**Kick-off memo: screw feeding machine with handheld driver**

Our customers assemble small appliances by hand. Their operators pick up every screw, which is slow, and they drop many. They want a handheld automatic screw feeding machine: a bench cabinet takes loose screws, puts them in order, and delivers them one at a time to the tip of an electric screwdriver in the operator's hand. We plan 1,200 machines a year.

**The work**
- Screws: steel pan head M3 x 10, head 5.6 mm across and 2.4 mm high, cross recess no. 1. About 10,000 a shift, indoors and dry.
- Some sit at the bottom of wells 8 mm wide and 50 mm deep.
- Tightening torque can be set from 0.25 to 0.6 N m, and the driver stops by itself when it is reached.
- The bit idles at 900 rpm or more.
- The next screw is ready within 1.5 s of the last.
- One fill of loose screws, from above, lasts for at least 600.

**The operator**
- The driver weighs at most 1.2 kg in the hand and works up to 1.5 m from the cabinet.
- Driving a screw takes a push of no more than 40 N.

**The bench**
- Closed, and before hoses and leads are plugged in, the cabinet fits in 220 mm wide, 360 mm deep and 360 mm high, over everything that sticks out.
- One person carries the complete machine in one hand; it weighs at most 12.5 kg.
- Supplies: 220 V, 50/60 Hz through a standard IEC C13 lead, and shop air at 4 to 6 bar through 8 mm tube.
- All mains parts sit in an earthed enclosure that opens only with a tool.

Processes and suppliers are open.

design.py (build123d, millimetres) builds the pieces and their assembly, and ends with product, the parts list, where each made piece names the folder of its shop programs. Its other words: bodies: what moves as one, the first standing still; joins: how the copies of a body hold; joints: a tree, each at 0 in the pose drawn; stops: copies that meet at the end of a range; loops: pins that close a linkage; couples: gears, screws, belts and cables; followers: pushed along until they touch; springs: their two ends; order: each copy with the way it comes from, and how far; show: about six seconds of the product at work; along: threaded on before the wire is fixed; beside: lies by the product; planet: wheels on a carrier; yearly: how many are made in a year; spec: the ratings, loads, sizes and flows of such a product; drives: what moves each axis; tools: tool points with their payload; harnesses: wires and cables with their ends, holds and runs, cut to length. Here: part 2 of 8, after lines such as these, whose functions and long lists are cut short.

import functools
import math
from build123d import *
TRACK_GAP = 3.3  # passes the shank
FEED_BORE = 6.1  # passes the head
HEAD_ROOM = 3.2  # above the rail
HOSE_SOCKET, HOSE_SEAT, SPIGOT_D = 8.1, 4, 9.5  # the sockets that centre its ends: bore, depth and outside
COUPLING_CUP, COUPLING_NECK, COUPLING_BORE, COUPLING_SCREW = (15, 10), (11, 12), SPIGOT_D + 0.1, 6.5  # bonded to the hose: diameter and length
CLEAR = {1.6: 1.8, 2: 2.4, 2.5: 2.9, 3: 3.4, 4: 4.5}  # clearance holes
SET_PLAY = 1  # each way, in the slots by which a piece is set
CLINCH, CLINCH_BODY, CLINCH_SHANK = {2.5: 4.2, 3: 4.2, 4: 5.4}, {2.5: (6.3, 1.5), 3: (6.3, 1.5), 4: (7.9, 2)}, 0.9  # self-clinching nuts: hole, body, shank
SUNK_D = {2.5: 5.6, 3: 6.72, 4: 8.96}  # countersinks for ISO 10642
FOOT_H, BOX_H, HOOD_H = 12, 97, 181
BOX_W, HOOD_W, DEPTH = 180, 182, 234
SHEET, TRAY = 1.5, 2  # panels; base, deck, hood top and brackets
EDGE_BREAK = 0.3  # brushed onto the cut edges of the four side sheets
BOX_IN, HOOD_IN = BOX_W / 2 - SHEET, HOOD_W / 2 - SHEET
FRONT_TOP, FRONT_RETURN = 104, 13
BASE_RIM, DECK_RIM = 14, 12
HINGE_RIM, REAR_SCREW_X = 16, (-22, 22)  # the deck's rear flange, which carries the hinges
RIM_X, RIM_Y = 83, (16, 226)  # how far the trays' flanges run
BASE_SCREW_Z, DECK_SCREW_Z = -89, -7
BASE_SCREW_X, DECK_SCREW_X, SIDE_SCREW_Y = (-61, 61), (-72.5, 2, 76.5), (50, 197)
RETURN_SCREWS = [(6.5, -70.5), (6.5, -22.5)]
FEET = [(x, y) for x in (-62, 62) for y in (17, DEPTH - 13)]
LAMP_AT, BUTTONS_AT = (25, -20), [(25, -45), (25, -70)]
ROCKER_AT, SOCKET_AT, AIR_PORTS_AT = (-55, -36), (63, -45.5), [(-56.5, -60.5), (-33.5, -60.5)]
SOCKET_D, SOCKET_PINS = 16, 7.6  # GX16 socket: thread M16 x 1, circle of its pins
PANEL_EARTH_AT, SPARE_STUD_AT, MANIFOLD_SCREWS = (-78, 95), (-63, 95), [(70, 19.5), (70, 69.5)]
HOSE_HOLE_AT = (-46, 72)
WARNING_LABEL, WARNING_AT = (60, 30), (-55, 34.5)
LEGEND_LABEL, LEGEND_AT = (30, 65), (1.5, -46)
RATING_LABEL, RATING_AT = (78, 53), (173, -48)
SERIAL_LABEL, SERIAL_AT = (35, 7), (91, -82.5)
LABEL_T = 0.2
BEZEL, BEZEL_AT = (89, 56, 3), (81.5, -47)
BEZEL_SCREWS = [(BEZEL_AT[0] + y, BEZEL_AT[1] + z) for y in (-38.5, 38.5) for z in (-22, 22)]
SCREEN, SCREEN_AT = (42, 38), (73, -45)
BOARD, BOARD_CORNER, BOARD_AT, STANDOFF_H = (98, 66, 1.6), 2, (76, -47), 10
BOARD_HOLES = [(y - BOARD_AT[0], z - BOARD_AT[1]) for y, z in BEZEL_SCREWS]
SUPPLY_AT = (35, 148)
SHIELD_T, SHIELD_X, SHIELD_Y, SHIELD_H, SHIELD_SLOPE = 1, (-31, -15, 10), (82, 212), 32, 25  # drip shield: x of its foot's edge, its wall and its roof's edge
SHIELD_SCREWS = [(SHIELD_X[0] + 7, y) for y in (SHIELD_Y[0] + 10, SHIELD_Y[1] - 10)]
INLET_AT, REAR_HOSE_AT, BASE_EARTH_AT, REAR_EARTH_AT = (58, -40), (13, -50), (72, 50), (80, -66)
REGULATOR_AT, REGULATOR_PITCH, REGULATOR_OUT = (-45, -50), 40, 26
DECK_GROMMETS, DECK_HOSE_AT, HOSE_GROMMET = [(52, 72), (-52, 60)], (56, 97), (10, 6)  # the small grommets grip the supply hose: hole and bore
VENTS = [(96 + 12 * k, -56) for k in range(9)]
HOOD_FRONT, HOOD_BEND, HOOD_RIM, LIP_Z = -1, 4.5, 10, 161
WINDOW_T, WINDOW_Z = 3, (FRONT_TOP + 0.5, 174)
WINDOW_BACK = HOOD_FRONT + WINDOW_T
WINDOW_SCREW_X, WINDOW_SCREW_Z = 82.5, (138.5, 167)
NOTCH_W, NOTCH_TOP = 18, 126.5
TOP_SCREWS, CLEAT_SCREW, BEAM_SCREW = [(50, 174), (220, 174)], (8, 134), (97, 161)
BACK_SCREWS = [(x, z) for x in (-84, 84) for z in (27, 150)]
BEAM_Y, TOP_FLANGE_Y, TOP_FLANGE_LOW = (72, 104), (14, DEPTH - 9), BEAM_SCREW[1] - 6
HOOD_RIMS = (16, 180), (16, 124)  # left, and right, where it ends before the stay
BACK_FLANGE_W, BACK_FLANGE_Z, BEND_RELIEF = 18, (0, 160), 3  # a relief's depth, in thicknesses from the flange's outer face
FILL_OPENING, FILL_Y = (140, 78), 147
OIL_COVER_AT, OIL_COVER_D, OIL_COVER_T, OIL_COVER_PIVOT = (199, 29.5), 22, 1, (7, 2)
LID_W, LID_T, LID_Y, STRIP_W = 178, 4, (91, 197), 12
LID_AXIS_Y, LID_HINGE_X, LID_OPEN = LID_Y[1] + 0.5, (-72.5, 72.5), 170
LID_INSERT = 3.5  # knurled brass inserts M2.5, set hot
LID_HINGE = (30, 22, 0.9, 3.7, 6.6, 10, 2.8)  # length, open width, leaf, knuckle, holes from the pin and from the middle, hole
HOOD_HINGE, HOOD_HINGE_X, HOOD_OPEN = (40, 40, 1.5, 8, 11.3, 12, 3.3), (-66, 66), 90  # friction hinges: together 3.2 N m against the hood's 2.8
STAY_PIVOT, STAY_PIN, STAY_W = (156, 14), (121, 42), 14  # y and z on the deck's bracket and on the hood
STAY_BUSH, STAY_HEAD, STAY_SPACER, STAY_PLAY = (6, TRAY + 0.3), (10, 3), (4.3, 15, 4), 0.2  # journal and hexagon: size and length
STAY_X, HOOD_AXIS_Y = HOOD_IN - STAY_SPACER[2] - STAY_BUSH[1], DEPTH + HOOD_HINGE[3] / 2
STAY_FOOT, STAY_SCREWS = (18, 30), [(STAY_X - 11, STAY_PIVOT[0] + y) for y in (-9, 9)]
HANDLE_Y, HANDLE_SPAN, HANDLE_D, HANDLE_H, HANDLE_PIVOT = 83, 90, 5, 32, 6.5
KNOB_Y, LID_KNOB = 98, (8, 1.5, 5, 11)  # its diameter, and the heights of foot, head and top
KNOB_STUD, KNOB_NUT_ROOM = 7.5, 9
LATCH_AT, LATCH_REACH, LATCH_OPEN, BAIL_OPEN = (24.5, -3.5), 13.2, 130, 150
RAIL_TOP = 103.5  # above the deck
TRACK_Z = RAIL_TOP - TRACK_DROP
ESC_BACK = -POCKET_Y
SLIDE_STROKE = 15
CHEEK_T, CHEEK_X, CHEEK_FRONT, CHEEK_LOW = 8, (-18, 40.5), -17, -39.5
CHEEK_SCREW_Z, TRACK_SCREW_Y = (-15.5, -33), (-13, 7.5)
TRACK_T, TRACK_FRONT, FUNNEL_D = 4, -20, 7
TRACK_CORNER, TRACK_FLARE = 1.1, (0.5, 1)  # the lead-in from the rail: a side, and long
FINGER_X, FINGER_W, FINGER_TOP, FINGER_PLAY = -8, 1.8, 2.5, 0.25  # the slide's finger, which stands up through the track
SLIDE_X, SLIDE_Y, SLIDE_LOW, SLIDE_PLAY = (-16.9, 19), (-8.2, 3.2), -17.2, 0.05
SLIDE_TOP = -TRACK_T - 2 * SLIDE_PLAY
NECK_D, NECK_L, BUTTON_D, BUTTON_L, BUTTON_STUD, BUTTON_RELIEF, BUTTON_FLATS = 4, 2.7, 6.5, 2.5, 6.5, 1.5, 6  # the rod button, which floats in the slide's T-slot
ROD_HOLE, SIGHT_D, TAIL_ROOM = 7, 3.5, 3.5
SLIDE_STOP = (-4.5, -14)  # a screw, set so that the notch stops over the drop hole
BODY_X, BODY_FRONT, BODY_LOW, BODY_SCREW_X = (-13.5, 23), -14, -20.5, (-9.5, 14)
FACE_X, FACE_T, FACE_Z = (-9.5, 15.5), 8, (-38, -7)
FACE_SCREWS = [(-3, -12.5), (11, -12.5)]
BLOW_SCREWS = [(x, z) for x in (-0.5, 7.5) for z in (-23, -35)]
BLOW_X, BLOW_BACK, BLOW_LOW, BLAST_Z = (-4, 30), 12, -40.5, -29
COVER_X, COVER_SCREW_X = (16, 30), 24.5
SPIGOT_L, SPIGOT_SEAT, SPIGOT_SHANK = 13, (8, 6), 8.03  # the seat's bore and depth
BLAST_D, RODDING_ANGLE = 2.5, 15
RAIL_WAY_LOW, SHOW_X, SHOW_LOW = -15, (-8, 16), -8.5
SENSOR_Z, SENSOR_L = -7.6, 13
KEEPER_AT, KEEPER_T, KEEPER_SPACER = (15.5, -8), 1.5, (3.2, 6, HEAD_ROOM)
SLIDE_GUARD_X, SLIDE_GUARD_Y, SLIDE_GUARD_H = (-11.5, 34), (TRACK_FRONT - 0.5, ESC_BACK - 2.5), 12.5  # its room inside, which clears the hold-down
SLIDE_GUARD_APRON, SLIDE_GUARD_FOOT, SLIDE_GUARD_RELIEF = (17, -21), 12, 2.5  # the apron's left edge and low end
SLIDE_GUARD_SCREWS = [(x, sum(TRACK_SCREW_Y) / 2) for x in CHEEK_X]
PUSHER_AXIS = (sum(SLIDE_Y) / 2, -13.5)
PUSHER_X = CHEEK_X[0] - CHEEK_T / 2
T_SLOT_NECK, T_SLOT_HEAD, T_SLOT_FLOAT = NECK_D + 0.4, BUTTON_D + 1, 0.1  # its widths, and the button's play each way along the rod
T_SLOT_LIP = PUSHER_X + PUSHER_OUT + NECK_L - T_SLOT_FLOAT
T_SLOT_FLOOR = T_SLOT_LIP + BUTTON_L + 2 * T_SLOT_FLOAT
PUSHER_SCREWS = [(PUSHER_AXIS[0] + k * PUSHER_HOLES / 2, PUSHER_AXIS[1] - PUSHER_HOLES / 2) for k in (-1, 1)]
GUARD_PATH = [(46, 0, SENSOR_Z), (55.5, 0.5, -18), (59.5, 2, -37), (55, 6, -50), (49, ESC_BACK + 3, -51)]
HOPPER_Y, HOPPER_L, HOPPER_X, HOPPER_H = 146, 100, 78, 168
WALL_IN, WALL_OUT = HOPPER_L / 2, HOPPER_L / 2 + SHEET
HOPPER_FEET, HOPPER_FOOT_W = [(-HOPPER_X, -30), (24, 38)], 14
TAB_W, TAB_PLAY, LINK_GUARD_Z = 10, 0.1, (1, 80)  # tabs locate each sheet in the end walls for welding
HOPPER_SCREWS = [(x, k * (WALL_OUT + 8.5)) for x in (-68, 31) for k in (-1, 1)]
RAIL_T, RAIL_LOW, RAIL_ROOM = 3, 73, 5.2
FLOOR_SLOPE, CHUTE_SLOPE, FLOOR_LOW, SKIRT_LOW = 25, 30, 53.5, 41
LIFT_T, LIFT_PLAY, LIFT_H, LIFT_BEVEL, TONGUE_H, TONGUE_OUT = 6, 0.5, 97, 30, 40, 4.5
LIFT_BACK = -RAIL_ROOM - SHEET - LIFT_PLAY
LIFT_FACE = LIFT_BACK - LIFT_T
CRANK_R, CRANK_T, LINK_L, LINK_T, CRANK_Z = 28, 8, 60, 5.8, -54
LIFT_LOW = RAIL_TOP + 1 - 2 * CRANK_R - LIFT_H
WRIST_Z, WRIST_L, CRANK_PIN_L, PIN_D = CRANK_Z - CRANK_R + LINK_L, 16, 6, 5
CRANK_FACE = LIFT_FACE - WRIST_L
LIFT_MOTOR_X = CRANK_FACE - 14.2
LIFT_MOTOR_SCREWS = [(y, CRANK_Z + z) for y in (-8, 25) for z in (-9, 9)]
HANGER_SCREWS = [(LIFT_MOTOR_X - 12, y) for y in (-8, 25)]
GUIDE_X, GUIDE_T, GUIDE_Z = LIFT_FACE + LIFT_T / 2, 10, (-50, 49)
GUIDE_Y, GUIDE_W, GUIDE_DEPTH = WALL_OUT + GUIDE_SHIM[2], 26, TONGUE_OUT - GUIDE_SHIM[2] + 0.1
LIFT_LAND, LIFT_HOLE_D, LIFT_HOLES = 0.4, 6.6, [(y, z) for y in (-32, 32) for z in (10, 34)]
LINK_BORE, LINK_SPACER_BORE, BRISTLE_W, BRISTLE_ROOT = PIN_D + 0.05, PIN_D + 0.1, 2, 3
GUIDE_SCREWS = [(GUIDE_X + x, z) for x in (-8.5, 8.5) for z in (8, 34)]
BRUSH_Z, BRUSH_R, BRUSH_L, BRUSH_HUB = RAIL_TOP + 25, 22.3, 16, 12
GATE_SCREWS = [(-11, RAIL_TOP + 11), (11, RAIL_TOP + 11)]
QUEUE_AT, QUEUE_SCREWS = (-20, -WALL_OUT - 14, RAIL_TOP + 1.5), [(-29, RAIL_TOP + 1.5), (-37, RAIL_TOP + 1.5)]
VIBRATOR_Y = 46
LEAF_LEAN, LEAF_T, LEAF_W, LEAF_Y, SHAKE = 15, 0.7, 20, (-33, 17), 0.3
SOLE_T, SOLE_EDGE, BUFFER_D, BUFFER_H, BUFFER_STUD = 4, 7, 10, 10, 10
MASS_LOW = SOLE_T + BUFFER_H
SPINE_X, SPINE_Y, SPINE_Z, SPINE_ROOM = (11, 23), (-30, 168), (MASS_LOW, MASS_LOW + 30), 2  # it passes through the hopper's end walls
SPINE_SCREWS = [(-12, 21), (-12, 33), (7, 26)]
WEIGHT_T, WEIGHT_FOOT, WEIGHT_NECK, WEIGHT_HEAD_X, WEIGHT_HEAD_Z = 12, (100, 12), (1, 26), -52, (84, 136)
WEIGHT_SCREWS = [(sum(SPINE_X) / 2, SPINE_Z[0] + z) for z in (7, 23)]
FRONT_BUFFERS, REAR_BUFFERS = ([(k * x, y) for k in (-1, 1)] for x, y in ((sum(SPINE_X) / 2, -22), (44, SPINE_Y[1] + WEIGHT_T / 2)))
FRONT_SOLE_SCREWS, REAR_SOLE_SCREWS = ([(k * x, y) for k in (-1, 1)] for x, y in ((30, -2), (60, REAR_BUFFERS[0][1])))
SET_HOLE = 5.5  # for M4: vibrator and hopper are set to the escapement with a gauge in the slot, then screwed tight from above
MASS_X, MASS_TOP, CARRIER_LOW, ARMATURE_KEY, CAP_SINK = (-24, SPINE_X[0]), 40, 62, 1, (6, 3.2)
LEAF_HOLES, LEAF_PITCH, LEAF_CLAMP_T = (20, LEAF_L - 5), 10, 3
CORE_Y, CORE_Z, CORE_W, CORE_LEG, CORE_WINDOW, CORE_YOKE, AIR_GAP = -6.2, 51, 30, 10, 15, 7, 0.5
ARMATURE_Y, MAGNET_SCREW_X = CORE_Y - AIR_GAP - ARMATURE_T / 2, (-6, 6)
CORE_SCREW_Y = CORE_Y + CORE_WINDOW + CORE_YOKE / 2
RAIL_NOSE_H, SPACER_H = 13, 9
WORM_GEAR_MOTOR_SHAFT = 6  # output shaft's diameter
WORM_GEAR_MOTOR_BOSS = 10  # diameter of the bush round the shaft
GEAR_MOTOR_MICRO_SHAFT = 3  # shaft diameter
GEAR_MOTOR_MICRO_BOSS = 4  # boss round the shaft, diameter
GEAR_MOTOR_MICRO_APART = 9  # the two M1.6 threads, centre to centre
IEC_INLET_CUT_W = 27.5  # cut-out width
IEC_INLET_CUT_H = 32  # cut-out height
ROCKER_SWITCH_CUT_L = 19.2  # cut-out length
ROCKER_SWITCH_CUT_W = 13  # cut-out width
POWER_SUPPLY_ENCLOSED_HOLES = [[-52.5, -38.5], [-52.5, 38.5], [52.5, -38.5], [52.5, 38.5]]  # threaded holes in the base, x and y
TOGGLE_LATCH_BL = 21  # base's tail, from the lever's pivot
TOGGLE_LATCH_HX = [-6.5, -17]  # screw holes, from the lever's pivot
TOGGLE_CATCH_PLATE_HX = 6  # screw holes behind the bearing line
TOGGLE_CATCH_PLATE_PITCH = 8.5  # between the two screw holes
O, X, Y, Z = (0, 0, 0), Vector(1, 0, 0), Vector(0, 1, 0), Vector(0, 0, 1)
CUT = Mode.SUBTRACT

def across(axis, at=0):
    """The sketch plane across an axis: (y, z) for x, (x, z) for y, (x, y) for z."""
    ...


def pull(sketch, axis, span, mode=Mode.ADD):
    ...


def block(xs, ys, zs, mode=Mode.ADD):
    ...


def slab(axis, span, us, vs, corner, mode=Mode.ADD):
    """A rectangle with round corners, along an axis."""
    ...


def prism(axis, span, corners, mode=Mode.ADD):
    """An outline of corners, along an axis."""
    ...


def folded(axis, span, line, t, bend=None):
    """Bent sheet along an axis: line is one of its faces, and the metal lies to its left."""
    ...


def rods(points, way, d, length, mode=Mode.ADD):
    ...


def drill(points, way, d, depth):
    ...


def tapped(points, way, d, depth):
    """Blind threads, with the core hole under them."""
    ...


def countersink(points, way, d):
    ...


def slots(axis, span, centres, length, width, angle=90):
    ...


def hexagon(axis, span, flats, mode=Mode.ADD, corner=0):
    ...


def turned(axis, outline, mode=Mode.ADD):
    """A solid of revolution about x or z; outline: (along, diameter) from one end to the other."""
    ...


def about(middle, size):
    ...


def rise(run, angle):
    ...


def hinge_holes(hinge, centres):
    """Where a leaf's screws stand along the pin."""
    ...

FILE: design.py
# ================================================================ lower box
HINGE_SCREW_X = hinge_holes(HOOD_HINGE, HOOD_HINGE_X)  # the outer two reach the hood's sides


def tray(rim, rear_rim, front_x, rear_x, screw_z):
    """A sheet with four flanges, its outer face on z = 0; rim is the flanges' free edge."""
    way = 1 if rim > 0 else -1
    folded("y", RIM_Y, [(-BOX_IN, rim), (-BOX_IN, 0), (BOX_IN, 0), (BOX_IN, rim)][::way], TRAY)
    folded("x", (-RIM_X, RIM_X), [(SHEET, rim), (SHEET, 0), (DEPTH - SHEET, 0), (DEPTH - SHEET, rear_rim)][::way], TRAY)
    drill([(x, SHEET, screw_z) for x in front_x], Y, CLINCH[3], TRAY)
    drill([(x, DEPTH - SHEET, screw_z) for x in rear_x], -Y, CLINCH[3], TRAY)
    drill([(-BOX_IN, y, screw_z) for y in SIDE_SCREW_Y], X, CLINCH[3], BOX_W)


def make_base():
    with BuildPart() as base:
        tray(BASE_RIM, BASE_RIM, BASE_SCREW_X, BASE_SCREW_X, BASE_SCREW_Z + BOX_H)
        drill([(x, y, 0) for x, y in FEET], Z, CLINCH[4], TRAY)
        drill([(SUPPLY_AT[0] + v, SUPPLY_AT[1] + u, 0) for u, v in POWER_SUPPLY_ENCLOSED_HOLES], Z, CLEAR[3], TRAY)
        drill([(*BASE_EARTH_AT, 0)], Z, CLEAR[4], TRAY)
        drill(SHIELD_SCREWS, Z, CLEAR[3], TRAY)
    return base.part


def make_drip_shield():
    """It roofs the supply under the lift's slot, and sheds chips and oil onto the base."""
    with BuildPart() as shield:
        foot, wall, eave = SHIELD_X
        folded("y", SHIELD_Y, [(foot, 0), (wall, 0), (wall, SHIELD_H), (eave, SHIELD_H + rise(eave - wall, SHIELD_SLOPE))], SHIELD_T)
        drill(SHIELD_SCREWS, Z, CLINCH[3], SHIELD_T)
    return shield.part


def make_deck():
    with BuildPart() as deck:
        tray(-DECK_RIM, -HINGE_RIM, DECK_SCREW_X, REAR_SCREW_X, DECK_SCREW_Z)
        block(about(GUIDE_X, LIFT_T + 2), about(HOPPER_Y, 2 * WALL_OUT), (-TRAY, 0), CUT)  # lift plate, guides and link pass
        for y in about(HOPPER_Y, 2 * GUIDE_Y + GUIDE_T):
            block(about(GUIDE_X, GUIDE_W + 2 * SET_PLAY), about(y, GUIDE_T + 2 * SET_PLAY), (-TRAY, 0), CUT)
        block((CRANK_FACE - 5, GUIDE_X), about(HOPPER_Y, 36), (-TRAY, 0), CUT)
        block((GUIDE_X, LIFT_BACK + 3), about(HOPPER_Y, 6), (-TRAY, 0), CUT)  # the wrist pin's tip
        drill([(x, HOPPER_Y + y, 0) for x, y in HOPPER_SCREWS] + STAY_SCREWS, -Z, CLINCH[4], TRAY)
        drill([DECK_HOSE_AT], -Z, HOSE_GROMMET[0], TRAY)
        drill([(x, HOPPER_Y + y, 0) for x, y in HANGER_SCREWS], -Z, CLEAR[4], TRAY)
        drill([(x, VIBRATOR_Y + y, 0) for x, y in FRONT_SOLE_SCREWS + REAR_SOLE_SCREWS], -Z, CLINCH[4], TRAY)
        drill([(x, y, 0) for x, y in DECK_GROMMETS], -Z, 25, TRAY)
        block((-BOX_IN, -BOX_IN + TRAY), (RIM_Y[0], LATCH_AT[0] + 4), (-DECK_RIM, -6.5), CUT)  # clears the latch's nut
        drill([(x, DEPTH - SHEET, -HOOD_HINGE[4]) for x in HINGE_SCREW_X], -Y, CLINCH[3], TRAY)
    return deck.part


CHEEK_SCREWS = [(x, TRACK_Z + z) for x in CHEEK_X for z in CHEEK_SCREW_Z] + [(x, TRACK_Z + CHEEK_SCREW_Z[0]) for x in BODY_SCREW_X]


def make_front_panel():
    with BuildPart() as panel:
        folded("z", (-BOX_H, FRONT_TOP), [(-BOX_IN, FRONT_RETURN), (-BOX_IN, 0), (BOX_IN, 0), (BOX_IN, FRONT_RETURN)], SHEET)
        holes = {
            CLEAR[3]: [*[(x, BASE_SCREW_Z) for x in BASE_SCREW_X], *[(x, DECK_SCREW_Z) for x in DECK_SCREW_X]],
            CLEAR[4]: [PANEL_EARTH_AT, SPARE_STUD_AT, *MANIFOLD_SCREWS],
            8: [(GUARD_PATH[-1][0], TRACK_Z + GUARD_PATH[-1][2])],
            12.2: [LAMP_AT, *BUTTONS_AT, *AIR_PORTS_AT],
            14: [HOSE_HOLE_AT, (SLIDE_STROKE, TRACK_Z + BLAST_Z)],
            SOCKET_D + 0.2: [SOCKET_AT],
        }
        for d, centres in holes.items():
            drill([(x, 0, z) for x, z in centres], Y, d, SHEET)
        slots("y", (0, SHEET), CHEEK_SCREWS, CLEAR[3] + 2 * SET_PLAY, CLEAR[3])  # set the track's height to the rail
        block(about(ROCKER_AT[0], ROCKER_SWITCH_CUT_W), (0, SHEET), about(ROCKER_AT[1], ROCKER_SWITCH_CUT_L + 0.2), CUT)
        block(about(0, 2 * RAIL_ROOM), (0, SHEET), (RAIL_TOP - RAIL_NOSE_H - 2, FRONT_TOP), CUT)
        drill([(-BOX_IN, y, z) for y, z in RETURN_SCREWS], X, CLINCH[3], BOX_W)
    return panel.part


SIDE_SCREWS = [*RETURN_SCREWS, *[(y, z) for z in (BASE_SCREW_Z, DECK_SCREW_Z) for y in SIDE_SCREW_Y]]


def break_edges(size):
    """Chamfers the last feature on both faces of a side sheet; with no size, it stays as the laser cuts it."""
    if size:
        chamfer(edges(Select.LAST).filter_by(Plane.YZ), size)


def side_sheet(edge):
    slab("x", (0, SHEET), (0, DEPTH), (-BOX_H, 0), 1)
    break_edges(edge)
    drill([(0, y, z) for y, z in SIDE_SCREWS], X, CLEAR[3], SHEET)


def make_left_panel(edge=EDGE_BREAK):
    with BuildPart() as panel:
        side_sheet(edge)
        slab("x", (0, SHEET), about(SCREEN_AT[0], SCREEN[0] + 1), about(SCREEN_AT[1], SCREEN[1] + 1), 1, CUT)
        drill([(0, y, z) for y, z in BEZEL_SCREWS], X, CLEAR[3], SHEET)
        drill([(0, LATCH_AT[0], LATCH_AT[1] + z) for z in TOGGLE_LATCH_HX], X, CLINCH[2.5], SHEET)
    return panel.part


def make_right_panel(edge=EDGE_BREAK):
    with BuildPart() as panel:
        side_sheet(edge)
        slots("x", (0, SHEET), VENTS, 40, 3)
        break_edges(edge)
    return panel.part


FRONT_SCREWS, REAR_SCREWS = ([*[(x, BASE_SCREW_Z) for x in BASE_SCREW_X], *[(x, DECK_SCREW_Z) for x in row]] for row in (DECK_SCREW_X, REAR_SCREW_X))
REGULATOR_SCREWS = [(x, REGULATOR_AT[1] + 15) for x in about(REGULATOR_AT[0], REGULATOR_PITCH)]


def make_rear_panel():
    with BuildPart() as panel:
        slab("y", (0, SHEET), (-BOX_IN, BOX_IN), (-BOX_H, 0), 1)
        drill([(x, 0, z) for x, z in REAR_SCREWS] + [(x, 0, -HOOD_HINGE[4]) for x in HINGE_SCREW_X], Y, CLEAR[3], SHEET)
        drill([(x, 0, z) for x, z in REGULATOR_SCREWS], Y, CLINCH[3], SHEET)
        for (x, z), d in ((REAR_HOSE_AT, HOSE_GROMMET[0]), (REAR_EARTH_AT, CLEAR[4])):
            drill([(x, 0, z)], Y, d, SHEET)
        slab("y", (0, SHEET), about(INLET_AT[0], IEC_INLET_CUT_W), about(INLET_AT[1], IEC_INLET_CUT_H), 1, CUT)  # IEC 60320 C14 inlet
    return panel.part


def make_display_bezel():
    with BuildPart() as bezel:
        slab("x", (0, BEZEL[2]), about(0, BEZEL[0]), about(0, BEZEL[1]), 2)
        slab("x", (0, BEZEL[2]), about(SCREEN_AT[0] - BEZEL_AT[0], SCREEN[0] + 0.6), about(SCREEN_AT[1] - BEZEL_AT[1], SCREEN[1] + 0.6), 0.5, CUT)
        drill([(0, y - BEZEL_AT[0], z - BEZEL_AT[1]) for y, z in BEZEL_SCREWS], X, CLEAR[3], BEZEL[2])
    return bezel.part


def make_control_board():
    with BuildPart() as board:
        slab("z", (0, BOARD[2]), about(0, BOARD[0]), about(0, BOARD[1]), BOARD_CORNER)
        drill(BOARD_HOLES, Z, 3.2, BOARD[2])
    return board.part


def make_latch_shim():
    with BuildPart() as shim:
        slab("z", ((BOX_W - HOOD_W) / 2, 0), (-TOGGLE_LATCH_BL, 2.5), about(0, 9), 1)
        drill([(x, 0, 0) for x in TOGGLE_LATCH_HX], -Z, CLEAR[2.5], SHEET)
    return shim.part


def label(size):
    with BuildPart() as film:
        slab("z", (0, LABEL_T), about(0, size[0]), about(0, size[1]), 2)
    return film.part


def make_warning_label():
    return label(WARNING_LABEL)


def make_legend_label():
    return label(LEGEND_LABEL)


def make_rating_label():
    return label(RATING_LABEL)


def make_serial_label():
    return label(SERIAL_LABEL)


# ================================================================ hood
OIL_SCREW_AT = (OIL_COVER_AT[0] + OIL_COVER_PIVOT[0], OIL_COVER_AT[1] + OIL_COVER_PIVOT[1])
CATCH_SCREWS = [(y, LATCH_AT[1] + LATCH_REACH + TOGGLE_CATCH_PLATE_HX) for y in about(LATCH_AT[0], TOGGLE_CATCH_PLATE_PITCH)]
STRIP_SCREWS = [(x, LID_AXIS_Y + LID_HINGE[4]) for x in hinge_holes(LID_HINGE, LID_HINGE_X)]
HANDLE_MOUNTS = [(x, HANDLE_Y, HOOD_H) for x in about(0, HANDLE_SPAN)]


def beside(flange, t):
    """Where the bend reliefs lie, at both ends of a flange."""
    return flange[0] - t / 2, flange[1] + t / 2


def hood_side(rim, edge):
    """The left side, its outer face on x = 0; it stands on the deck with this stretch of rim."""
    with BuildPart() as side:
        corner, back, relief = HOOD_BEND + TRAY, DEPTH - TRAY, BEND_RELIEF * SHEET
        prism("x", (0, SHEET), [(HOOD_FRONT, 0), (DEPTH, 0), (DEPTH, HOOD_H, corner), (HOOD_FRONT, HOOD_H, corner + WINDOW_T)])
        break_edges(edge)
        block((0, SHEET), rim, (0, relief), CUT)
        folded("y", rim, [(0, relief), (0, 0), (HOOD_RIM, 0)], SHEET)
        slots("x", (0, SHEET), [(y, 0) for y in beside(rim, SHEET)], 2 * relief, SHEET)
        block((0, SHEET), (back - relief, DEPTH), BACK_FLANGE_Z, CUT)
        folded("z", BACK_FLANGE_Z, [(BACK_FLANGE_W, back), (0, back), (0, back - relief)], SHEET)
        slots("x", (0, SHEET), [(back, beside(BACK_FLANGE_Z, SHEET)[1])], 2 * relief, SHEET, 0)
        drill([(0, y, z) for y, z in [*TOP_SCREWS, CLEAT_SCREW, BEAM_SCREW]], X, CLEAR[3], SHEET)
        drill([(x + HOOD_W / 2, back, z) for x, z in [*BACK_SCREWS, (HINGE_SCREW_X[0], HOOD_HINGE[4])] if x < 0], -Y, CLINCH[3], SHEET)
    return side.part


def make_hood_left(edge=EDGE_BREAK):
    with BuildPart() as side:
        add(hood_side(HOOD_RIMS[0], edge))
        drill([(0, OIL_COVER_AT[0] - 3, OIL_COVER_AT[1])], X, 10, SHEET)  # faces the lift's rear guide
        drill([(0, *OIL_SCREW_AT)], X, CLINCH[3], SHEET)
        slots("x", (0, SHEET), CATCH_SCREWS, CLEAR[2.5] + 2 * SET_PLAY, CLEAR[2.5])  # set how hard the latch draws
    return side.part


def make_hood_right(edge=EDGE_BREAK):
    with BuildPart() as side:
        mirror(hood_side(HOOD_RIMS[1], edge), about=Plane.YZ)
        drill([(0, *STAY_PIN)], -X, CLEAR[4], SHEET)
    return side.part


def make_hood_top():
    with BuildPart() as top:
        folded("x", (-HOOD_IN, HOOD_IN), [(DEPTH, 0.5), (DEPTH, HOOD_H), (WINDOW_BACK, HOOD_H), (WINDOW_BACK, LIP_Z)], TRAY, HOOD_BEND)
        roof, relief = (HOOD_H - TRAY, HOOD_H), BEND_RELIEF * TRAY
        for k in (-1, 1):  # flanges for the sides
            block((k * (HOOD_IN - relief), k * HOOD_IN), TOP_FLANGE_Y, roof, CUT)
            folded("y", TOP_FLANGE_Y, [(k * HOOD_IN, TOP_FLANGE_LOW), (k * HOOD_IN, HOOD_H), (k * (HOOD_IN - relief), HOOD_H)][::k], TRAY)
            slots("z", roof, [(k * HOOD_IN, y) for y in beside(TOP_FLANGE_Y, TRAY)], 2 * relief, TRAY, 0)
        drill([(-HOOD_IN, *BEAM_SCREW)], X, CLEAR[3], HOOD_W)
        drill([(-HOOD_IN, y, z) for y, z in TOP_SCREWS], X, CLINCH[3], HOOD_W)
        slab("z", roof, about(0, FILL_OPENING[0]), about(FILL_Y, FILL_OPENING[1]), 5, CUT)
        drill(HANDLE_MOUNTS, -Z, CLEAR[4], TRAY)
        drill([(0, KNOB_Y, HOOD_H)], -Z, KNOB_NUT_ROOM, TRAY)
        drill([(*at, HOOD_H) for at in STRIP_SCREWS], -Z, CLINCH[2.5], TRAY)
        drill([(k * WINDOW_SCREW_X, WINDOW_BACK, WINDOW_SCREW_Z[1]) for k in (-1, 1)], Y, CLINCH[3], TRAY)
        drill([(x, DEPTH, z) for x, z in BACK_SCREWS], -Y, CLEAR[3], TRAY)
        left, *inner, right = [(x, DEPTH, HOOD_HINGE[4]) for x in HINGE_SCREW_X]
        drill(inner, -Y, CLINCH[3], TRAY)
        drill([left, right], -Y, CLEAR[3], TRAY)
    return top.part


def make_handle_beam():
    with BuildPart() as beam:
        side, low = HOOD_IN - TRAY, TOP_FLANGE_LOW - HOOD_H
        folded("y", (BEAM_Y[0] - HANDLE_Y, BEAM_Y[1] - HANDLE_Y), [(side, low), (side, -TRAY), (-side, -TRAY), (-side, low)], TRAY)
        drill([(-HOOD_IN, BEAM_SCREW[0] - HANDLE_Y, BEAM_SCREW[1] - HOOD_H)], X, CLINCH[3], HOOD_W)
        drill([(x, 0, -TRAY) for x in about(0, HANDLE_SPAN)], -Z, CLEAR[4], TRAY)
        drill([(0, KNOB_Y - HANDLE_Y, -TRAY)], -Z, KNOB_NUT_ROOM, TRAY)
    return beam.part


STAY_WAY = Vector(0, *STAY_PIN) - Vector(0, *STAY_PIVOT)
STAY_L = (Y * HOOD_AXIS_Y + (Vector(0, *STAY_PIN) - Y * HOOD_AXIS_Y).rotate(Axis.X, -HOOD_OPEN) - Vector(0, *STAY_PIVOT)).length


def make_hood_stay():
    """Along x from its pivot; the open hood hangs in the end of the slot."""
    with BuildPart() as stay:
        with BuildSketch():
            SlotCenterPoint((STAY_L / 2, 0), (STAY_L + 1, 0), STAY_W)
        extrude(amount=TRAY)
        eye, start, end = STAY_BUSH[0] + STAY_PLAY, STAY_WAY.length - STAY_BUSH[0], STAY_L + STAY_BUSH[0] / 2
        drill([O], Z, eye, TRAY)
        slots("z", (0, TRAY), [((start + end) / 2, 0)], end - start, eye, 0)
    return stay.part


def make_stay_bracket():
    with BuildPart() as bracket:
        folded("y", about(0, STAY_FOOT[1]), [(-STAY_FOOT[0], 0), (0, 0), (0, STAY_PIVOT[1] + 8)], TRAY)
        drill([(0, 0, STAY_PIVOT[1])], -X, CLEAR[4], TRAY)
        drill([(x - STAY_X, y - STAY_PIVOT[0]) for x, y in STAY_SCREWS], Z, CLEAR[4], TRAY)
    return bracket.part


def make_stay_bush():
    """A shouldered nut: its screw draws the journal tight, and the stay runs free on it."""
    with BuildPart() as bush:
        rods([O], Z, *STAY_BUSH)
        hexagon("z", (STAY_BUSH[1], STAY_BUSH[1] + STAY_HEAD[1]), STAY_HEAD[0])
        drill([O], Z, 4, STAY_BUSH[1] + STAY_HEAD[1])
    return bush.part


def make_window_cleat():  # one blank for both sides
    with BuildPart() as cleat:
        drop = WINDOW_SCREW_Z[0] - CLEAT_SCREW[1]
        folded("z", about(0, 18), [(0, 11), (0, 0), (13, 0)], SHEET)
        drill([(HOOD_IN - WINDOW_SCREW_X, 0, 0)], Y, CLINCH[3], SHEET)
        drill([(0, CLEAT_SCREW[0] - WINDOW_BACK, k * drop) for k in (-1, 1)], X, CLINCH[3], SHEET)
    return cleat.part


def make_front_window():
    with BuildPart() as window:
        slab("y", (0, WINDOW_T), about(0, 2 * HOOD_IN - 0.4), (0, WINDOW_Z[1] - WINDOW_Z[0]), 1)
        slab("y", (0, WINDOW_T), about(0, NOTCH_W), (-10, NOTCH_TOP - WINDOW_Z[0]), 5, CUT)
        drill([(k * WINDOW_SCREW_X, 0, z - WINDOW_Z[0]) for k in (-1, 1) for z in WINDOW_SCREW_Z], Y, CLEAR[3], WINDOW_T)
    return window.part


def make_lid():
    with BuildPart() as lid:
        slab("z", (0, LID_T), about(0, LID_W), (LID_Y[0] - LID_AXIS_Y, LID_Y[1] - LID_AXIS_Y), 1.5)
        drill([(x, -LID_HINGE[4], 0) for x in hinge_holes(LID_HINGE, LID_HINGE_X)], Z, LID_INSERT, LID_T)
        drill([(0, KNOB_Y - LID_AXIS_Y, 0)], Z, CLEAR[3], LID_T)
    return lid.part


def make_hinge_strip():
    with BuildPart() as strip:
        slab("z", (0, LID_T), about(0, LID_W), (0.5, 0.5 + STRIP_W), 1.5)
        drill([(x, LID_HINGE[4], 0) for x in hinge_holes(LID_HINGE, LID_HINGE_X)], Z, CLEAR[2.5], LID_T)
    return strip.part


def make_lid_knob():
    with BuildPart() as knob:
        d, foot, head, top = LID_KNOB
        turned("z", [(-KNOB_STUD, 2.3), (0.35 - KNOB_STUD, 3), (0, 3), (0, 6), (foot, 6), (foot + 1, 3.2), (head, 3.2), (head, d - 0.6), (head + 0.3, d), (top - 0.3, d), (top, d - 0.6)])
    return knob.part


def make_oil_cover():
    with BuildPart() as cover:
        rods([(0, 0, 0)], -X, OIL_COVER_D, OIL_COVER_T)
        drill([(0, *OIL_COVER_PIVOT)], -X, CLEAR[3], OIL_COVER_T)
    return cover.part


# ================================================================ escapement
def cheek():
    block(about(0, CHEEK_T), (CHEEK_FRONT, ESC_BACK), (CHEEK_LOW, -TRACK_T))
    tapped([(0, ESC_BACK, z) for z in CHEEK_SCREW_Z], -Y, 3, 7.5)
    tapped([(0, y, -TRACK_T) for y in TRACK_SCREW_Y], -Z, 3, 5)


def make_cylinder_cheek():
    with BuildPart() as part:
        cheek()
        slab("x", (CHEEK_T / 2 - TAIL_ROOM, CHEEK_T / 2), (SLIDE_Y[0] - 0.8, SLIDE_Y[1] + 0.8), (SLIDE_LOW - 0.8, 0), 2.2, CUT)  # room for the slide's tail
        drill([(-CHEEK_T / 2, *PUSHER_AXIS)], X, ROD_HOLE, CHEEK_T)
        drill([(-CHEEK_T / 2, y, z) for y, z in PUSHER_SCREWS], X, 3, CHEEK_T)
    return part.part


def make_sensor_cheek():
    with BuildPart() as part:
        cheek()
        drill([(-CHEEK_T / 2, 0, SENSOR_Z), (-CHEEK_T / 2, *SLIDE_STOP)], X, 4, CHEEK_T)
    return part.part


def track():
    """Corners (x, y, radius) of the shank's way, and of the slit that the slide's finger rests in."""
    side, slit, end = TRACK_GAP / 2, FINGER_W / 2 + FINGER_PLAY, FINGER_X - 1.5
    mouth = [(side, SLIDE_Y[1] - TRACK_FLARE[1]), (side + 2 * TRACK_FLARE[0], SLIDE_Y[1] + TRACK_FLARE[1])]
    return [*[(-x, y) for x, y in mouth[::-1]], (-side, slit), (end, slit, TRACK_CORNER), (end, -slit, TRACK_CORNER), (-side, -slit), (-slit, -side, TRACK_CORNER),
            (SLIDE_STROKE, -side), (SLIDE_STROKE, side), (side, side, 0.4), *mouth]


def make_track_plate():
    """The heads ride on it: in from the rail, then sideways to the drop hole."""
    with BuildPart() as plate:
        slab("z", (-TRACK_T, 0), (PUSHER_X, CHEEK_X[1] + CHEEK_T / 2), (TRACK_FRONT, ESC_BACK - 1.5), 3)
        slab("z", (-TRACK_T, 0), about(0, 2 * RAIL_ROOM + 2), (SLIDE_Y[1], ESC_BACK + 2), 1.6, CUT)
        prism("z", (-TRACK_T, 0), track(), CUT)
        drill([(SLIDE_STROKE, 0, 0)], -Z, FEED_BORE, TRACK_T)
        countersink([(SLIDE_STROKE, 0, 0)], -Z, FUNNEL_D)
        drill([(x, y, 0) for x in CHEEK_X for y in TRACK_SCREW_Y], -Z, CLEAR[3], TRACK_T)
        drill([(*at, 0) for at in [KEEPER_AT, *SLIDE_GUARD_SCREWS]], -Z, 3, TRACK_T)
    return plate.part


def make_head_keeper():
    with BuildPart() as keeper:
        (left, right), front = about(KEEPER_AT[0], 7), KEEPER_AT[1] - 3.5
        prism("z", (0, KEEPER_T), [(2.5, 2, 1), (2.5, -2, 1), (left, -2, 2), (left, front, 3), (right, front, 3), (right, 2, 1)])
        drill([KEEPER_AT], Z, CLEAR[3], KEEPER_T)
    return keeper.part


def make_slide_guard():
    """It keeps fingers off the track and, with its apron, out of the opening where the slide leaves its body."""
    with BuildPart() as guard:
        (left, right), (front, back), (apron, low) = SLIDE_GUARD_X, SLIDE_GUARD_Y, SLIDE_GUARD_APRON
        ends, foot = (PUSHER_X, CHEEK_X[1] + CHEEK_T / 2), about(SLIDE_GUARD_SCREWS[0][1], SLIDE_GUARD_FOOT)
        folded("y", (front + SLIDE_GUARD_RELIEF, back), [(ends[0], 0), (left, 0), (left, SLIDE_GUARD_H), (right, SLIDE_GUARD_H), (right, 0), (ends[1], 0)], SHEET)
        for span in ((front, foot[0]), (foot[1], back)):  # leaves a foot on each side, between the track's screws
            block(ends, span, (0, 2 * SHEET), CUT)
        folded("x", (left + SLIDE_GUARD_RELIEF, right - SLIDE_GUARD_RELIEF), [(front, low), (front, SLIDE_GUARD_H), (back, SLIDE_GUARD_H)], SHEET)
        block((left, apron), (front - SHEET, front), (low, 0), CUT)  # clears the front block
        drill([(*at, SHEET) for at in SLIDE_GUARD_SCREWS], -Z, CLEAR[3], SHEET)
    return guard.part


def make_slide_body():
    with BuildPart() as body:
        block(BODY_X, (BODY_FRONT, ESC_BACK), (BODY_LOW, -TRACK_T))
        block(BODY_X, SLIDE_Y, (SLIDE_LOW, 0), CUT)
        block(about(0, 2 * RAIL_ROOM), (SLIDE_Y[1], ESC_BACK), (RAIL_WAY_LOW, 0), CUT)  # the rail's nose shakes freely in here
        block(SHOW_X, (BODY_FRONT, SLIDE_Y[0]), (SHOW_LOW, 0), CUT)  # shows the slide
        drill([(SLIDE_STROKE, 0, BODY_LOW)], Z, FEED_BORE, SLIDE_LOW - BODY_LOW)
        drill([(x, BODY_FRONT, z) for x, z in FACE_SCREWS], Y, 3, SLIDE_Y[0] - BODY_FRONT)
        tapped([(x, ESC_BACK, CHEEK_SCREW_Z[0]) for x in BODY_SCREW_X], -Y, 3, 7.5)
    return body.part


def t_slot():
    """Corners (x, y) of the slot that takes the rod button."""
    side = [(SLIDE_X[0] - 1, T_SLOT_NECK), (T_SLOT_LIP, T_SLOT_NECK), (T_SLOT_LIP, T_SLOT_HEAD), (T_SLOT_FLOOR, T_SLOT_HEAD)]
    return [(x, PUSHER_AXIS[0] + k * width / 2) for k in (-1, 1) for x, width in side[::-k]]


def make_notched_slide():
    """Its finger pushes the head's rim along the track, so the shank hangs free and plumb in the notch until it drops.
    Its plain back holds the queue over the whole stroke; at rest its underside shuts the drop hole against the blast."""
    with BuildPart() as slide:
        high = (SLIDE_LOW + SLIDE_PLAY, SLIDE_TOP)
        block(SLIDE_X, (SLIDE_Y[0] + SLIDE_PLAY, SLIDE_Y[1] - SLIDE_PLAY), high)
        block((FINGER_X, 0), about(0, FINGER_W), (high[1], FINGER_TOP))
        slots("z", (high[0], FINGER_TOP), [(0, 3)], 6 + FEED_BORE, FEED_BORE)  # takes one screw
        prism("z", high, t_slot(), CUT)
        drill([(SLIDE_X[0], 0, SENSOR_Z)], X, SIGHT_D, SLIDE_X[1] - SLIDE_X[0])  # passes over the sensor's nose, and lets its beam out behind the notch
    return slide.part


def make_rod_button():
    with BuildPart() as button:
        end, root = NECK_L + BUTTON_L, 2.3
        turned("x", [(-BUTTON_STUD, root), (0.35 - BUTTON_STUD, 3), (-BUTTON_RELIEF, 3), (-BUTTON_RELIEF, root), (0, root), (0, NECK_D), (NECK_L, NECK_D), (NECK_L, BUTTON_D), (end, BUTTON_D)])
        hexagon("x", (-BUTTON_STUD, end), BUTTON_FLATS, Mode.INTERSECT)
    return button.part


def make_front_block():
    with BuildPart() as face:
        slab("y", (BODY_FRONT - FACE_T, BODY_FRONT), FACE_X, FACE_Z, 1.5)
        drill([(x, BODY_FRONT, z) for x, z in FACE_SCREWS], -Y, CLEAR[3], FACE_T)
        drill([(x, BODY_FRONT, z) for x, z in BLOW_SCREWS], -Y, CLEAR[2], FACE_T)
    return face.part


RODDING_WAY = (rise(1, RODDING_ANGLE), -1, 0)


def make_blow_block():
    """It is lined up with slide body and track plate on a pin through the drop holes, then screwed tight."""
    with BuildPart() as blow:
        block(BLOW_X, (BODY_FRONT, BLOW_BACK), (BLOW_LOW, BODY_LOW))
        drill([(SLIDE_STROKE, 0, BLOW_LOW)], Z, FEED_BORE, BODY_LOW - BLOW_LOW)
        drill([(SLIDE_STROKE, 0, BLOW_LOW)], Z, *SPIGOT_SEAT)
        tapped([(SLIDE_STROKE, BLOW_BACK, BLAST_Z)], -Y, 5, 5.5)  # M5 air port
        drill([(SLIDE_STROKE, BLOW_BACK, BLAST_Z)], -Y, BLAST_D, BLOW_BACK)
        drill([(SLIDE_STROKE, 0, BLAST_Z)], RODDING_WAY, BLAST_D, 16)  # for a wire that frees a stuck screw
        tapped([(x, BODY_FRONT, z) for x, z in BLOW_SCREWS], Y, 2, 5)
        tapped([(COVER_SCREW_X, BODY_FRONT, BLAST_Z)], Y, 2.5, 5.5)
    return blow.part


def make_rodding_cover():
    with BuildPart() as cover:
        slab("y", (-SHEET, 0), (COVER_X[0] - COVER_SCREW_X, COVER_X[1] - COVER_SCREW_X), about(0, 8.5), 1)
        drill([(0, 0, 0)], -Y, CLEAR[2.5], SHEET)
    return cover.part


def hose_socket(mouth, way):
    """Rows (along, bore) from the mouth to the floor; way: 1 or -1."""
    return [(mouth + way * deep, d) for deep, d in ((0, HOSE_SOCKET + 0.3), (0.5, HOSE_SOCKET), (HOSE_SEAT, HOSE_SOCKET))]


def make_outlet_spigot():
    with BuildPart() as spigot:
        top, stop = SPIGOT_SEAT[1] - 0.2, HOSE_SEAT - SPIGOT_L
        turned("z", [(-SPIGOT_L, SPIGOT_D - 0.4), (0.2 - SPIGOT_L, SPIGOT_D), (0, SPIGOT_D), (0, SPIGOT_SHANK), (top - 0.6, SPIGOT_SHANK), (top, SPIGOT_SHANK - 0.3)])
        turned("z", [*hose_socket(-SPIGOT_L, 1), (stop, FEED_BORE), (top - 1.5, FEED_BORE), (top, FEED_BORE + 0.8)], CUT)
    return spigot.part


def make_hose_coupling():
    """The hose is bonded through its neck and ends in the socket; the cup goes over spigot or inlet tube, and a set screw locks it there."""
    with BuildPart() as coupling:
        (cup, deep), (neck, long) = COUPLING_CUP, COUPLING_NECK
        turned("z", [(-deep, cup - 1), (0.5 - deep, cup), (1, cup), (3, neck), (long - 0.5, neck), (long, neck - 1)])
        turned("z", [(-deep, COUPLING_BORE + 0.6), (0.5 - deep, COUPLING_BORE), (0, COUPLING_BORE), (0, HOSE_SOCKET), (long, HOSE_SOCKET)], CUT)
        drill([(0, 0, -COUPLING_SCREW)], X, 3, cup)
    return coupling.part


# ================================================================ hopper, lift and brush
CHUTE_LOW = (RAIL_ROOM + 0.7, RAIL_TOP - 0.3)
CHUTE_HIGH = CHUTE_LOW[1] + rise(HOPPER_X - CHUTE_LOW[0], CHUTE_SLOPE)
TROUGH_LIP = LIFT_FACE - LIFT_PLAY - SHEET
TABS = {  # a point of the sheet's face, its heading there with the metal to the left, and how far along the tab begins
    "Hopper trough": [((-HOPPER_X, HOPPER_H), -90, 8), ((TROUGH_LIP, FLOOR_LOW), -FLOOR_SLOPE, -15)],
    "Hopper chute": [(CHUTE_LOW, CHUTE_SLOPE, 14), ((HOPPER_X, HOPPER_H), 90, -16)],
    "Lift wall": [((-RAIL_ROOM, SKIRT_LOW), 90, along) for along in (14, 48)],
    "Link guard": [((-HOPPER_X, LINK_GUARD_Z[1]), -90, along) for along in (8, 55)],
}


def tabs(sheets, play=0, mode=Mode.ADD):
    """The tabs of these sheets, flush with the end walls; with play, their slots."""
    with BuildSketch(across("y", -WALL_OUT)) as outline:
        with Locations(*[Pos(*at) * Rot(0, 0, heading) * Pos(along + TAB_W / 2, SHEET / 2) for sheet in sheets for at, heading, along in TABS[sheet]]):
            Rectangle(TAB_W + 2 * play, SHEET + 2 * play)
    pull(outline, "y", (-WALL_OUT, WALL_OUT), mode)

def hopper_end():
    """The rear wall, with its feet turned outward."""
    with BuildPart() as wall:
        leg = HOPPER_FEET[1][1]
        prism("y", (WALL_IN, WALL_OUT), [(-HOPPER_X, 4), (leg, 4), (leg, RAIL_TOP, 5), (HOPPER_X, CHUTE_HIGH - 9), (HOPPER_X, HOPPER_H), (-HOPPER_X, HOPPER_H)])
        for span in HOPPER_FEET:
            folded("x", span, [(WALL_IN, 8), (WALL_IN, 0), (WALL_OUT + HOPPER_FOOT_W, 0)], SHEET)
        block(about(GUIDE_X, LIFT_T + 2 * LIFT_PLAY), (WALL_IN, WALL_OUT), (0, GUIDE_Z[1]), CUT)
        slab("y", (WALL_IN, WALL_OUT), (SPINE_X[0] - SPINE_ROOM, SPINE_X[1] + SPINE_ROOM), (SPINE_Z[0] - SPINE_ROOM, SPINE_Z[1] + SPINE_ROOM), SPINE_ROOM, CUT)
        tabs(TABS, TAB_PLAY, CUT)
        drill([(x, y, 0) for x, y in HOPPER_SCREWS if y > 0], Z, SET_HOLE, SHEET)
        drill([(x, WALL_IN, z) for x, z in GUIDE_SCREWS], Y, CLEAR[3], SHEET)
    return wall.part


def make_hopper_rear():
    return hopper_end()


def make_hopper_front():
    with BuildPart() as wall:
        mirror(hopper_end(), about=Plane.XZ)
        block((-RAIL_ROOM, RAIL_ROOM + 0.6), (-WALL_OUT, -WALL_IN), (RAIL_LOW - 1, RAIL_TOP + 6), CUT)
        drill([(x, -WALL_IN, z) for x, z in GATE_SCREWS + QUEUE_SCREWS], -Y, 3, SHEET)  # tapped: a nut inside would trap screws against the lift
        drill([(0, -WALL_IN, BRUSH_Z)], -Y, GEAR_MOTOR_MICRO_BOSS + 0.2, SHEET)
        drill([(x, -WALL_IN, BRUSH_Z) for x in about(0, GEAR_MOTOR_MICRO_APART)], -Y, CLEAR[1.6], SHEET)
    return wall.part


def make_hopper_trough():
    with BuildPart() as trough:
        folded("y", (-WALL_IN, WALL_IN), [(-HOPPER_X, HOPPER_H), (-HOPPER_X, FLOOR_LOW + rise(TROUGH_LIP + HOPPER_X, FLOOR_SLOPE)), (TROUGH_LIP, FLOOR_LOW), (TROUGH_LIP, SKIRT_LOW)], SHEET)
        tabs(["Hopper trough"])
    return trough.part


def make_hopper_chute():
    with BuildPart() as chute:
        folded("y", (-WALL_IN, WALL_IN), [CHUTE_LOW, (HOPPER_X, CHUTE_HIGH), (HOPPER_X, HOPPER_H)], SHEET)
        tabs(["Hopper chute"])
    return chute.part


def make_lift_wall():
    with BuildPart() as wall:
        block((-RAIL_ROOM - SHEET, -RAIL_ROOM), (-WALL_IN, WALL_IN), (SKIRT_LOW, RAIL_TOP + 0.3))
        tabs(["Lift wall"])
    return wall.part


def make_link_guard():
    """It shuts the room under the trough: no finger or stray screw reaches the link's opening in the deck."""
    with BuildPart() as guard:
        block((-HOPPER_X, SHEET - HOPPER_X), (-WALL_IN, WALL_IN), LINK_GUARD_Z)
        tabs(["Link guard"])
    return guard.part


def make_lift_plate():
    with BuildPart() as plate:
        crest = LIFT_H + rise(LIFT_T - LIFT_LAND, LIFT_BEVEL)
        prism("y", about(0, HOPPER_L - 2 * LIFT_PLAY), [(0, 0), (LIFT_T, 0), (LIFT_T, LIFT_H), (LIFT_LAND, crest), (0, crest)])
        slab("x", (0, LIFT_T), about(0, 2 * (WALL_OUT + TONGUE_OUT)), (0, TONGUE_H), 2)
        fillet(plate.edges().filter_by(Axis.X).filter_by(lambda e: abs(e.center().Z - TONGUE_H) < 0.01 and abs(e.center().Y) < WALL_IN), 2.1)
        drill([(0, 0, WRIST_Z - LIFT_LOW)], X, 4, LIFT_T)
        drill([(0, y, z) for y, z in LIFT_HOLES], X, LIFT_HOLE_D, LIFT_T)  # for the fixture's screws, below the hopper's floor
    return plate.part


def make_lift_guide():
    with BuildPart() as guide:
        block(about(0, GUIDE_W), (0, GUIDE_T), GUIDE_Z)
        block(about(0, LIFT_T + 0.2), (0, GUIDE_DEPTH), GUIDE_Z, CUT)
        drill([(x - GUIDE_X, 0, z) for x, z in GUIDE_SCREWS], Y, CLEAR[3], GUIDE_T)
    return guide.part


def make_motor_hanger():
    with BuildPart() as hanger:
        folded("y", (-16, 33), [(TRAY, CRANK_Z - 17), (TRAY, -TRAY), (-20, -TRAY)], TRAY)
        drill([(0, 0, CRANK_Z)], X, WORM_GEAR_MOTOR_BOSS + 0.5, TRAY)
        drill([(0, y, z) for y, z in LIFT_MOTOR_SCREWS], X, CLEAR[3], TRAY)
        drill([(x - LIFT_MOTOR_X, y, -TRAY) for x, y in HANGER_SCREWS], -Z, CLINCH[4], TRAY)
    return hanger.part


def make_crank():
    with BuildPart() as crank:
        slab("x", (-CRANK_T, 0), about(0, 16), (-CRANK_R - 6, 8), 5)
        drill([(0, 0, 0)], -X, WORM_GEAR_MOTOR_SHAFT, CRANK_T)
        drill([(0, 0, -CRANK_R)], -X, 4, CRANK_T)
        drill([(-CRANK_T / 2, 0, 0)], Z, 4, 8)  # set screw on the shaft's flat
    return crank.part


def make_link():
    with BuildPart() as link:
        with BuildSketch(Plane.YZ):
            with Locations((0, LINK_L / 2)):
                SlotCenterToCenter(LINK_L, 12, rotation=90)
        extrude(amount=LINK_T)
        drill([(0, 0, 0), (0, 0, LINK_L)], X, LINK_BORE, LINK_T)
    return link.part


def make_link_spacer():
    with BuildPart() as spacer:
        rods([(0, 0, 0)], -X, 9, WRIST_L - CRANK_PIN_L)
        drill([(0, 0, 0)], -X, LINK_SPACER_BORE, WRIST_L)
    return spacer.part


def make_brush_holder():
    with BuildPart() as holder:
        rods([(0, 0, 0)], Y, BRUSH_HUB, BRUSH_L)
        drill([(0, 0, 0)], Y, GEAR_MOTOR_MICRO_SHAFT, BRUSH_L)
        drill([(0, 3.5, 0)], Z, 3, BRUSH_HUB)
        block(about(0, BRISTLE_W), (0, BRUSH_L), (-BRUSH_HUB, -BRISTLE_ROOT), CUT)
    return holder.part


def make_passage_plate():
    with BuildPart() as plate:
        slab("y", (-SHEET, 0), about(0, 32), (0.6, 17), 1.5)
        slab("y", (-SHEET, 0), about(0, FEED_BORE + 0.3), (-3, HEAD_ROOM), 1.5, CUT)  # passes only a seated head
        slots("y", (-SHEET, 0), [(x, z - RAIL_TOP) for x, z in GATE_SCREWS], 6.4, CLEAR[3])
    return plate.part


def make_sensor_bracket():
    with BuildPart() as bracket:
        reach = -WALL_OUT - QUEUE_AT[1]
        folded("z", about(0, 14), [(0, -7), (0, reach), (-22, reach)], SHEET)
        drill([(0, 0, 0)], -X, 4.2, SHEET)
        drill([(x - QUEUE_AT[0], reach, 0) for x, _ in QUEUE_SCREWS], -Y, CLEAR[3], SHEET)
    return bracket.part


# ================================================================ rail and vibrator
def leaf_seat(k):
    """The foot of the front (0) or rear (1) leaf spring: z runs up the leaf, y away from its seat."""
    return Pos(0, LEAF_Y[k], MASS_LOW) * Rot(-LEAF_LEAN, 0, 0) * Rot(0, 0, 180 * (1 - k))


def between_leaves(span, low, high):
    front, rear = ([(y + rise(z - MASS_LOW, LEAF_LEAN), z) for z in (low, high)] for y in LEAF_Y)
    prism("x", span, [front[0], *rear, front[1]])


def leaf_threads(height, depth):
    for seat in map(Plane, map(leaf_seat, (0, 1))):
        tapped([seat.from_local_coords((x, 0, height)) for x in about(0, LEAF_PITCH)], -seat.y_dir, 3, depth)


def make_vibrator_base():
    with BuildPart() as base:
        between_leaves(MASS_X, MASS_LOW, MASS_TOP)
        block(MASS_X, about(CORE_SCREW_Y, CORE_YOKE - 0.4), (MASS_TOP, CORE_Z - CORE_LEG / 2))
        leaf_threads(LEAF_HOLES[0], 7.5)
        tapped([(*FRONT_BUFFERS[0], MASS_LOW)], Z, 4, BUFFER_STUD + 1.5)
        tapped([(MASS_X[1], y, z) for y, z in SPINE_SCREWS], -X, 4, 9.5)
        tapped([(x, CORE_SCREW_Y, CORE_Z - CORE_LEG / 2) for x in MAGNET_SCREW_X], -Z, 3, 7)
    return base.part


def make_vibrator_spine():
    with BuildPart() as spine:
        block(SPINE_X, SPINE_Y, SPINE_Z)
        holes = [(SPINE_X[1], y, z) for y, z in SPINE_SCREWS]
        drill(holes, -X, CLEAR[4], SPINE_X[1] - SPINE_X[0])
        countersink(holes, -X, SUNK_D[4])
        tapped([(*FRONT_BUFFERS[1], MASS_LOW)], Z, 4, BUFFER_STUD + 1.5)
        tapped([(x, SPINE_Y[1], z) for x, z in WEIGHT_SCREWS], -Y, 4, 9.5)
    return spine.part


def make_counterweight():
    with BuildPart() as weight:
        (left, right), (chin, top), foot, shoulder = WEIGHT_NECK, WEIGHT_HEAD_Z, WEIGHT_FOOT[0] / 2, MASS_LOW + WEIGHT_FOOT[1]
        prism("y", (0, WEIGHT_T), [(foot, MASS_LOW), (foot, shoulder, 3), (right, shoulder, 5), (right, top, 3), (WEIGHT_HEAD_X, top, 3), (WEIGHT_HEAD_X, chin, 3),
                                   (left, chin, 5), (left, shoulder, 5), (-foot, shoulder, 3), (-foot, MASS_LOW)])
        drill([(x, 0, z) for x, z in WEIGHT_SCREWS], Y, CLEAR[4], WEIGHT_T)
        drill([(x, WEIGHT_T / 2, MASS_LOW) for x, _ in REAR_BUFFERS], Z, 4, WEIGHT_FOOT[1])
    return weight.part
